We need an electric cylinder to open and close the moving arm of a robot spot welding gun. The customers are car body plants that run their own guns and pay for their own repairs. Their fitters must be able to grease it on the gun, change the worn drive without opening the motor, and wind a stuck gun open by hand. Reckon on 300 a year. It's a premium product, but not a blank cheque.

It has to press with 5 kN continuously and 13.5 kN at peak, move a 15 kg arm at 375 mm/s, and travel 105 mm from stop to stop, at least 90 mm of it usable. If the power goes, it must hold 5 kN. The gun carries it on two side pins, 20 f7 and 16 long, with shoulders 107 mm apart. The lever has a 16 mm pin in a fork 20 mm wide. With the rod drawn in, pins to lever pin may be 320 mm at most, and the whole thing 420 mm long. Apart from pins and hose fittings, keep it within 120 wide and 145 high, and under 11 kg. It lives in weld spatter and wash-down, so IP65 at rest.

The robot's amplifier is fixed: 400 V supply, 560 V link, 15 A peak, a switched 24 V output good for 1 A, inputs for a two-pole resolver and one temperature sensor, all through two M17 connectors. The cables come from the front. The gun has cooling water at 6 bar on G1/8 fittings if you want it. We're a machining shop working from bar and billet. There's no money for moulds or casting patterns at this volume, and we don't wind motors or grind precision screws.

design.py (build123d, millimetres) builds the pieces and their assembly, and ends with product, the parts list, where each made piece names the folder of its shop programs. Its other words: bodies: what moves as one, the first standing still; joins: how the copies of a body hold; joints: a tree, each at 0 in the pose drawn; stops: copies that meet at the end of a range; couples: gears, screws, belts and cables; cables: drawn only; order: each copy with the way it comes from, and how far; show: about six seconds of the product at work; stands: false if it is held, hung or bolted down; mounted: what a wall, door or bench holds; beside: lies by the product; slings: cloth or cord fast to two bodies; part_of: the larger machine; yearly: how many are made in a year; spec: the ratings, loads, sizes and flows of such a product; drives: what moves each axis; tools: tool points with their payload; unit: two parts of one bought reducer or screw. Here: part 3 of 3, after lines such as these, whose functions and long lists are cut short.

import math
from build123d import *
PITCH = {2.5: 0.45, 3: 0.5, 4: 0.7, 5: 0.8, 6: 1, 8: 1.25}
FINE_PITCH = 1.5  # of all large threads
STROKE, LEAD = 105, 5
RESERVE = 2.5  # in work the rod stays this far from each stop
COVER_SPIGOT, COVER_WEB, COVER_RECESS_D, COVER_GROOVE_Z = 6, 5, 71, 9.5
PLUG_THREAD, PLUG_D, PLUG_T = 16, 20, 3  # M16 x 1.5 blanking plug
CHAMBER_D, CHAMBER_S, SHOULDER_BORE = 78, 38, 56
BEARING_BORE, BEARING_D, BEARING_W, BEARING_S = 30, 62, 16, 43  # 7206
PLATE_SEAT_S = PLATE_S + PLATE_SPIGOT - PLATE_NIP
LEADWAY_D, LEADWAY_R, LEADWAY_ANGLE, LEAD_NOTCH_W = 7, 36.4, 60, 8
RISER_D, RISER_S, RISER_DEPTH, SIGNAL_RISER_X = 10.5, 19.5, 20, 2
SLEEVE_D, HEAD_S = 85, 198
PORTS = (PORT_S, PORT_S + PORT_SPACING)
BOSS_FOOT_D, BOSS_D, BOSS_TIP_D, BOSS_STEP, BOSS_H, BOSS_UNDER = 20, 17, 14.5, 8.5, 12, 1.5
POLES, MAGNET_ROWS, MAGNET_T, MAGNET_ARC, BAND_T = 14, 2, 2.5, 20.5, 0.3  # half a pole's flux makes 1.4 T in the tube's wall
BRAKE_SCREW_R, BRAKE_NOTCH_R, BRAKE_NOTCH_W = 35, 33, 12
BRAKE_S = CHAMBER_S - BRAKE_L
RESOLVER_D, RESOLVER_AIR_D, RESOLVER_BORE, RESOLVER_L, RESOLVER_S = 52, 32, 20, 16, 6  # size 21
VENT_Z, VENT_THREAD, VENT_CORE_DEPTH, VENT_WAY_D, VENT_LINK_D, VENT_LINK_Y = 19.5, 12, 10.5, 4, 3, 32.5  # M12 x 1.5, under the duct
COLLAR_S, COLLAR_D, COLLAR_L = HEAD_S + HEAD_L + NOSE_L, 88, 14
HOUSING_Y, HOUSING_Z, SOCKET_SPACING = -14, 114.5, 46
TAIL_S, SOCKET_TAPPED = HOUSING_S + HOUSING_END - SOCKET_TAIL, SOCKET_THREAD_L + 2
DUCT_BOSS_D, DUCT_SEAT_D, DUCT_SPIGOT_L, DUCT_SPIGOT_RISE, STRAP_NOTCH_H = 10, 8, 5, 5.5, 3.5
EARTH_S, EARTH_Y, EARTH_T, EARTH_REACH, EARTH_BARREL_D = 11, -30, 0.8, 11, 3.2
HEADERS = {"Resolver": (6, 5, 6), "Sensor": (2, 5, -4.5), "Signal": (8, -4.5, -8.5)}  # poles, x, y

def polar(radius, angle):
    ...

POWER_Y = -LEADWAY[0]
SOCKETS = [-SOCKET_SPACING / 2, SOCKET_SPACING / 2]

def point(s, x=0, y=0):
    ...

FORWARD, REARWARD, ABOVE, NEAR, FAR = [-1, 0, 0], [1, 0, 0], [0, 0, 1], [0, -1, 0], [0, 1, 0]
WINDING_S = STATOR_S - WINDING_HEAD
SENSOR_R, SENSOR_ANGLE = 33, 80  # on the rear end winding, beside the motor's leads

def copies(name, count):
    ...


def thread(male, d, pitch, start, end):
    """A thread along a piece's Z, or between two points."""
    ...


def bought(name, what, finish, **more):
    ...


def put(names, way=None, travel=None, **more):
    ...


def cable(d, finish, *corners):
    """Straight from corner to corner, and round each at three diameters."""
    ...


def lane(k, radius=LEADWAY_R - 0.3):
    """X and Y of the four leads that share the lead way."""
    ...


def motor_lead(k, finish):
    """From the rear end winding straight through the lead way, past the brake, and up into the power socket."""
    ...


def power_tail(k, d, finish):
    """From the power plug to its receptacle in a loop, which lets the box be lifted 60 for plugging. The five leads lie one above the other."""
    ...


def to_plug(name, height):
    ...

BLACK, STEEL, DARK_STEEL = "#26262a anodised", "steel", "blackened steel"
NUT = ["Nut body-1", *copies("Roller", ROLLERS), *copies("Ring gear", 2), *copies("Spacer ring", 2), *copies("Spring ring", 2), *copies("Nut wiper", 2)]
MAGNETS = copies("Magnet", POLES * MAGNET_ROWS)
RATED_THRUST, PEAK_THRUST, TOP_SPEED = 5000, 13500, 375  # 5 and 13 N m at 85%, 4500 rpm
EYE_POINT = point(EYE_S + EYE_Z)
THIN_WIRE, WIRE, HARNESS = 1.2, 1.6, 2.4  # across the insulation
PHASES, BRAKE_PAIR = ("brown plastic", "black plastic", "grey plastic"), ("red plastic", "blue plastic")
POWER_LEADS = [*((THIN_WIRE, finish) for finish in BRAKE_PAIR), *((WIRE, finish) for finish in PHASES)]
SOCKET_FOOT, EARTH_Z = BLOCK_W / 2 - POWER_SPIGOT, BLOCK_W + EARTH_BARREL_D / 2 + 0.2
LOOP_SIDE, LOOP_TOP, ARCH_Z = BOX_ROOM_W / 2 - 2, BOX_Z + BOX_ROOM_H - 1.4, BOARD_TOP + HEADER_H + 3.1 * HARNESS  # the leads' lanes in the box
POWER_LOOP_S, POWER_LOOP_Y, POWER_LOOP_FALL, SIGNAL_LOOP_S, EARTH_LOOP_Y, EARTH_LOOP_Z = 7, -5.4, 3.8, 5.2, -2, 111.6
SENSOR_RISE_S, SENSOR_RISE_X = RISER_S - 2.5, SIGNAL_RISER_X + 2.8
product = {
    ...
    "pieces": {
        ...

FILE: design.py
        **bought("Resolver plug", "JST GH 6-pole connector, header and latching plug", "white plastic", grams=0.4),
        **bought("Sensor plug", "JST GH 2-pole connector, header and latching plug", "white plastic", grams=0.2),
        **bought("Signal plug", "JST GH 8-pole connector, header and latching plug", "white plastic", grams=0.5),
        **bought("Earth lug", "ring terminal M4", "tin", grams=1),
        **bought("Board spacer", "nylon spacer 2.7 x 5 x 3", "white plastic", material="PA6", grams=0.1),
        **bought("Vent", "membrane vent M12 x 1.5 with seal, IP67", "black plastic", material="PA6", grams=2, threads=[thread(True, VENT_THREAD, FINE_PITCH, 0, -6)]),
        **bought("Grease nipple", "grease nipple DIN 71412 A M6", "brass", grams=3, threads=[thread(True, 6, PITCH[6], 0, -5)]),
        **bought("Nipple cap", "grease nipple cap", "#c8202c plastic", material="TPE", grams=0.3),
        **bought("Rear plug", "slotted blanking plug M16 x 1.5 with seal", "nickel", grams=16,  # the seals under its head and the receptacles' flanges are left out
                 threads=[thread(True, PLUG_THREAD, FINE_PITCH, 0, COVER_WEB)]),
        **bought("Port plug", "socket pipe plug DIN 906 R1/8", "brass", grams=4),  # without its taper
        **bought("Strap", "hook-and-loop cable strap 25 wide", "black fabric", material="fabric", grams=4),
        **bought("Liner O-ring", "ORING 79x2", "black rubber", material="rubber FKM"),
        **bought("Liner front O-ring", "ORING 77x2", "black rubber", material="rubber FKM"),
        **bought("Cover O-ring", "ORING 75x2", "black rubber", material="rubber FKM"),
        **bought("Collar O-ring", "ORING 49x2", "black rubber", material="rubber FKM"),
        **bought("Receptacle O-ring", "ORING 15.5x1.5", "black rubber", material="rubber FKM"),
        **bought("Tie screw", "ISO4762 M6x120", "zinc steel"),
        **bought("Trunnion screw", "ISO4762 M4x12", "zinc steel"),  # class 10.9, which keeps the flange seated at peak thrust
        **bought("Cover screw", "ISO4762 M5x12", "zinc steel"),
        **bought("Collar screw", "ISO4762 M4x20", "zinc steel"),
        **bought("Plate screw", "ISO4762 M4x16", DARK_STEEL),
        **bought("Cleat screw", "ISO4762 M3x10", "zinc steel"),
        **bought("Brake screw", "ISO4762 M3x30", DARK_STEEL),
        **bought("Socket screw", "ISO4762 M3x8", "zinc steel"),
        **bought("Draw screw", "ISO4762 M8x35", DARK_STEEL),  # class 8.8: it carries the pull
        **bought("Bumper screw", "ISO4762 M6x30", DARK_STEEL),  # class 12.9, tightened with 17 N m: it carries the front stop
        **bought("Cross pin", "ISO2338 4x24", STEEL),
        **bought("Liner dowel", "ISO2338 3x20", STEEL),
        **bought("Jacket dowel", "ISO2338 3x8", "stainless steel"),
        **bought("Box dowel", "ISO2338 3x8", "stainless steel"),
        **bought("Box screw", "ISO4762 M4x30", DARK_STEEL),
        **bought("Housing screw", "ISO4762 M4x20", "zinc steel"),
        **bought("Gasket washer", "ISO7089 M4", "zinc steel"),
        **bought("Bonded seal", "bonded sealing washer M4, 4.1 x 7 x 1", "zinc steel", grams=0.2),
        **bought("Board screw", "ISO4762 M2.5x10", "zinc steel"),
        **bought("Earth washer", "DIN137 M4", "zinc steel"),
        **bought("Earth screw", "ISO4762 M4x8", "zinc steel"),
        **bought("Duct screw", "ISO4762 M3x30", "zinc steel"),
        **bought("Duct washer", "ISO7089 M3", "zinc steel"),
        **bought("Grease plug", "ISO4026 M4x4", DARK_STEEL),
        **bought("Eye set screw", "ISO4026 M4x4", DARK_STEEL),
        **bought("Resolver set screw", "ISO4026 M3x6", DARK_STEEL),
        **bought("Receptacle set screw", "ISO4026 M3x5", "zinc steel"),
    },
    # The rollers and their spacers orbit in the nut, and bumper and washers slip on their sleeve at a stop; each goes with its carrier here
    "bodies": {
        "housing": ["Rear block-1"],
        "rotor": ["Rotor hub-1", "Rotor tube-1", *MAGNETS, "Magnet band-1", *copies("Thrust bearing inner", 2), "Front bearing inner-1", "Locknut-1",
                  "Brake disc-1", "Resolver rotor-1", "Resolver set screw-1", "Screw shaft-1", "Cross pin-1", "Draw screw-1", *copies("Stop washer", 2),
                  "Slip disc-1", "Bumper cup-1", "Bumper-1", "Bumper sleeve-1", "Bumper screw-1"],
        "rod": ["Rod-1", *NUT, "Rod eye-1", "Eye bush-1", "Eye set screw-1", "Rod tie-1"],
    },
    # The rod is drawn onto the nut by their flats with 60 N m, over four times the screw's peak torque. Thread locker secures that thread, the locknut and all screws
    # but the earth screw, and seals the grease plugs and the receptacles' set screws; it is not listed as a join
    "joins": [
        *[[name, "Jacket-1", "weld"] for name in copies("Port boss", 2)],
        ["Stator stack-1", "Liner-1", "glue"], ["Winding sensor-1", "Stator winding-1", "glue"],
        ["Rotor hub-1", "Rotor tube-1", "press"], ["Cross pin-1", "Screw shaft-1", "press"],
        *[[name, "Rotor tube-1", "glue"] for name in MAGNETS], ["Magnet band-1", "Magnet-1", "glue"],
        *[[name, "Rotor hub-1", "press"] for name in copies("Thrust bearing inner", 2)], ["Front bearing inner-1", "Rotor tube-1", "press"],
        *[[name, "Rear block-1", "press"] for name in ("Liner dowel-1", *copies("Box dowel", 2))], ["Jacket dowel-1", "Front head-1", "press"],
        *[[name, "Collar-1", "press"] for name in copies("Rod bush", 2)], ["Scraper-1", "Collar-1", "press"], ["Eye bush-1", "Rod eye-1", "press"],
        ["Collar clamp-1", "Bellows-1", "clamp"], ["Nipple cap-1", "Grease nipple-1", "snap"],
        *[[f"{name} plug-1", "Junction board-1", "solder"] for name in HEADERS],
        ["Strap-1", "Cable duct-1", "tie"],
    ],
    # The rod has no key: the gun's lever pin in the eye takes the screw's torque.
    "joints": [
        {"name": "stroke", "type": "slide", "on": "housing", "moves": "rod", "at": point(COLLAR_S), "axis": FORWARD, "range": [0, STROKE]},
        {"name": "motor", "type": "hinge", "on": "housing", "moves": "rotor", "at": point(BEARING_S + BEARING_W), "axis": FORWARD},
    ],
    # One bumper on the screw's tip serves both ends, for homing at 10 mm/s and 500 N; beyond its give, steel bears up to peak thrust.
    # In work the amplifier keeps the rod RESERVE short of it, and slows it over the last 20, which is more than the brake needs.
    "stops": [
        {"joint": "stroke", "at": 0, "between": ["Rod-1", "Stop washer-2"]},
        {"joint": "stroke", "at": STROKE, "between": ["Nut body-1", "Stop washer-1"]},
    ],
    "couples": [{"follows": "motor", "drive": "stroke", "ratio": -360 / LEAD, "between": ["Screw shaft-1", "Roller-1"], "unit": True}],
    # Without power the brake stops the rotor's 60 J from top speed in about 17 of stroke, and holds over 6 kN.
    "drives": [{"joint": "stroke", "by": ["Stator stack-1", "Magnet-1"], "rated": RATED_THRUST, "peak": PEAK_THRUST, "speed": TOP_SPEED, "brake": True}],
    "tools": [{"on": "Rod eye-1", "at": EYE_POINT, "payload_kg": 15}],
    "slings": [["Bellows-1", "housing", "rod"]],
    # Supply, all from the fused, current-limited servo amplifier in the robot's cabinet. Its two-channel stop circuit ramps the motor down,
    # then removes the torque and the brake's 24 V:
    #   motor, 3 x 400 V from a 560 V link, 5 A and 13 A peak: power receptacle, power plug and socket, three leads of 0.75 mm2 to the winding
    #   brake, 24 V 0.5 A from the amplifier's brake output: power receptacle, power plug and socket, a pair of 0.25 mm2 to the coil
    #   protective earth: power receptacle, 0.75 mm2 to the lug on a masked spot of the block; screws and masked seats bond the other housings
    #   resolver, 7 V 8 kHz 50 mA, sine and cosine back: signal receptacle, harness, board, resolver lead
    #   Pt1000, 1 mA, trips at 155 C: signal receptacle, harness, board, sensor lead through the lead way
    "cables": [
        *[motor_lead(k, finish) for k, finish in zip((0, 2, 3), PHASES)],
        *[cable(THIN_WIRE, finish, point(BRAKE_S + s, *polar(BRAKE_NOTCH_R + 0.4, LEADWAY_ANGLE - 8.5)), point(BRAKE_S + s - 1, 3.2 - POWER_Y, SOCKET_FOOT))
          for s, finish in zip((1, 2.5), BRAKE_PAIR)],
        *[power_tail(k, *lead) for k, lead in enumerate(POWER_LEADS)],
        cable(WIRE, "green plastic", (-EARTH_S, EARTH_Y + EARTH_REACH, EARTH_Z), (-EARTH_S, EARTH_LOOP_Y, EARTH_Z), (-EARTH_S, EARTH_LOOP_Y, EARTH_LOOP_Z),
              (-EARTH_S, 1 - LOOP_SIDE, EARTH_LOOP_Z), (-TAIL_S, 1 - LOOP_SIDE, EARTH_LOOP_Z)),
        cable(HARNESS, "grey plastic", point(RESOLVER_S + 2, SIGNAL_RISER_X, RESOLVER_D / 2), point(RISER_S, SIGNAL_RISER_X, CHAMBER_D / 2 - 1.5),
              (-RISER_S, -SIGNAL_RISER_X, ARCH_Z - 0.4), *to_plug("Resolver", ARCH_Z)),
        cable(HARNESS, "blue plastic", (-TAIL_S, HOUSING_Y + SOCKETS[1], HOUSING_Z + 3), (-SIGNAL_LOOP_S, HOUSING_Y + SOCKETS[1] - 1.5, LOOP_TOP),
              (-SIGNAL_LOOP_S, LOOP_SIDE, LOOP_TOP), (-SIGNAL_LOOP_S - 6.2 * HARNESS, LOOP_SIDE, LOOP_TOP - 1), *to_plug("Signal", ARCH_Z)),
        cable(WIRE, "white plastic", point(WINDING_S - 1, *polar(SENSOR_R, SENSOR_ANGLE - 5)), point(WINDING_S - 1, *lane(1, SENSOR_R + 0.5)),
              point(PLATE_SEAT_S + 3, *lane(1)), point(RISER_S, *lane(1)), point(SENSOR_RISE_S, SENSOR_RISE_X, BRAKE_NOTCH_R + 0.5),
              (-SENSOR_RISE_S, -SENSOR_RISE_X, ARCH_Z - 2.5), *to_plug("Sensor", ARCH_Z - 2.5)),
    ],
    "order": [
        put("Rear block-1"),
        put("Liner dowel-1", FORWARD, 30),
        put(copies("Box dowel", 2), ABOVE, 10),
        {"group": "rotor", "steps": [
            put("Rotor hub-1"),
            put("Rotor tube-1", FORWARD, 15),
            *[put(name, [0, -math.cos(a), math.sin(a)], 10) for k, name in enumerate(MAGNETS) for a in [math.radians(360 * k / POLES + MAGNET_ARC / 2)]],
            put("Magnet band-1", FORWARD, 115),
            put("Bearing plate-1", REARWARD, 90),
            put(["Thrust bearing inner-2", "Thrust bearing outer-2"], REARWARD, 75),  # each is pressed on by its inner ring
            put(["Thrust bearing inner-1", "Thrust bearing outer-1"], REARWARD, 60),
            put("Locknut-1", REARWARD, 45)]},  # in the open, against the hub's hexagon
        put("@rotor", FORWARD, 105),
        put(copies("Plate screw", 6), FORWARD, 35),
        {"group": "jacket", "steps": [put("Jacket-1"), put(copies("Port boss", 2), NEAR, 15)]},
        {"group": "sleeve", "steps": [
            put("Liner-1"),
            put(["Stator stack-1", "Stator winding-1"], REARWARD, 110),
            put("Winding sensor-1", REARWARD, 15),
            put("Liner O-ring-1", REARWARD, 10), put("Liner O-ring-2", FORWARD, 100), put("Liner front O-ring-1", FORWARD, 20), put("Liner front O-ring-2", FORWARD, 10),
            put("@jacket", FORWARD, 100)]},
        put("@sleeve", FORWARD, 125),  # guided over the magnets by a fixture in the tie screws' threads; its leads run straight into the open chamber
        put(["Front bearing inner-1", "Front bearing outer-1"], FORWARD, 15),

        {"group": "head", "steps": [
            put("Front head-1"), put("Jacket dowel-1", REARWARD, 10), put("Wave spring-1", REARWARD, 25), put("Vent-1", ABOVE, 10),
            put("Grease plug-1", NEAR, 10), put("Grease plug-2", FORWARD, 10)]},
        put("@head", FORWARD, 30),
        put(copies("Tie screw", 4), FORWARD, 170),
        put("Grease nipple-1", ABOVE, 20),
        put("Nipple cap-1", ABOVE, 15),
        {"group": "screw", "steps": [
            put(["Screw shaft-1", *NUT]),
            put("Cross pin-1", ABOVE, 30),
            {"group": "bumper", "steps": [
                put("Bumper sleeve-1"), put("Stop washer-2", REARWARD, 20), put("Bumper-1", REARWARD, 15),
                put("Bumper cup-1", REARWARD, 15), put("Slip disc-1", REARWARD, 10), put("Stop washer-1", REARWARD, 10)]},
            put("@bumper", FORWARD, 15),
            put("Bumper screw-1", FORWARD, 35),
            put("Rod-1", FORWARD, 145)]},
        put("@screw", FORWARD, 210),
        put("Draw screw-1", REARWARD, 75),
        {"group": "gland", "steps": [
            put("Collar-1"), put("Rod bush-2", REARWARD, 90), put("Rod bush-1", REARWARD, 50),
            put("Rod seal-1", FORWARD, 15), put("Scraper-1", FORWARD, 10), put("Collar O-ring-1", REARWARD, 40)]},
        put("@gland", FORWARD, 110),
        put(copies("Collar screw", 4), FORWARD, 35),
        {"group": "eye", "steps": [put("Rod eye-1"), put("Eye bush-1", NEAR, 25)]},
        put("@eye", FORWARD, 35),
        put("Eye set screw-1", ABOVE, 15),
        put("Bellows-1", FORWARD, 110),
        put("Collar clamp-1", in_place="opened"),
        put("Rod tie-1", in_place="tied"),
        put(["Brake body-1", "Brake disc-1"], REARWARD, 45),
        {"group": "resolver rotor", "steps": [put("Resolver rotor-1"), put("Resolver set screw-1", ABOVE, 10)]},
        put("@resolver rotor", REARWARD, 30),
        put("Resolver carrier-1", REARWARD, 30),
        put(copies("Brake screw", 3), REARWARD, 55),
        put("Resolver stator-1", REARWARD, 30),
        put(copies("Resolver cleat", 3), REARWARD, 30),
        put(copies("Cleat screw", 3), REARWARD, 35),
        {"group": "cover", "steps": [put("Rear cover-1"), put("Cover O-ring-1", FORWARD, 10), put("Rear plug-1", REARWARD, 10)]},
        put("@cover", REARWARD, 20),
        put(copies("Cover screw", 4), REARWARD, 20),
        put("Trunnion-1", NEAR, 10), put(copies("Trunnion screw", 6)[:3], NEAR, 20),
        put("Trunnion-2", FAR, 10), put(copies("Trunnion screw", 6)[3:], FAR, 20),
        {"group": "board", "steps": [put("Junction board-1"), put([f"{name} plug-1" for name in HEADERS], ABOVE, 10)]},
        put(copies("Board spacer", 2), ABOVE, 10),
        put("@board", ABOVE, 10),
        put(copies("Board screw", 2), ABOVE, 15),
        put("Power socket-1", ABOVE, 15),
        put("Socket screw-1", ABOVE, 15),
        put("Power plug-1", ABOVE, 10),
        put("Earth lug-1", ABOVE, 10),
        put("Earth washer-1", ABOVE, 10),
        put("Earth screw-1", ABOVE, 15),
        put("Box gasket-1", ABOVE, 15),
        {"group": "connectors", "steps": [
            put("Connector housing-1"),
            put(["Power receptacle-1", "Signal receptacle-1"], FORWARD, 15),
            put(copies("Receptacle O-ring", 2), FORWARD, 15),
            put("Receptacle set screw-1", [0, -1, -1], 10), put("Receptacle set screw-2", [0, 1, -1], 10)]},
        {"group": "box", "steps": [
            put("Junction box-1"), put("Housing gasket-1", FORWARD, 15), put(copies("Gasket washer", 2), FORWARD, 15), put("@connectors", FORWARD, 15),
            put(copies("Bonded seal", 2), FORWARD, 15), put(copies("Housing screw", 2), FORWARD, 30)]},
        put("@box", ABOVE, 20),  # it lies on the block in front while its plugs and earth lug go on, at the end of their loops
        put(copies("Box screw", 2), ABOVE, 35),
        put("Cable duct-1", path=[[-DUCT_SPIGOT_L - 1, 0, 0], [0, 0, 40]]),
        put(copies("Duct washer", 2), ABOVE, 10),
        put(copies("Duct screw", 2), ABOVE, 35),
        put("Strap-1", in_place="wound"),
        put(copies("Port plug", 2), ABOVE, 20),
    ],
    # One weld cycle: close fast, squeeze, open a little, weld again, open wide.
    "show": [
        {"move": {"stroke": STROKE - 12}, "seconds": 1.4}, {"move": {"stroke": STROKE - 5}, "seconds": 0.8},
        {"move": {"stroke": STROKE - 35}, "seconds": 0.7}, {"move": {"stroke": STROKE - 12}, "seconds": 0.6},
        {"move": {"stroke": STROKE - 5}, "seconds": 0.8}, {"move": {"stroke": RESERVE}, "seconds": 1.7},
    ],
    "spec": {
        "grams": 9600,
        "volts": 400, "ip": 65,
        "mates": [["Port boss-1", "G1/8"], ["Port boss-2", "G1/8"]],
        "work": [{"drive": "stroke", "by": "motor", "out": "stroke", "travel": STROKE, "newtons": RATED_THRUST, "rated": PEAK_THRUST}],
        "loads": [{"on": "Rod eye-1", "newtons": PEAK_THRUST, "way": REARWARD, "at": EYE_POINT}],
        "flows": [{"of": "water", "bar": 6, "in": point(PORTS[0], SLEEVE_D / 2 + BOSS_H - 2), "out": point(PORTS[1], SLEEVE_D / 2 + BOSS_H - 2)}],
    },
}
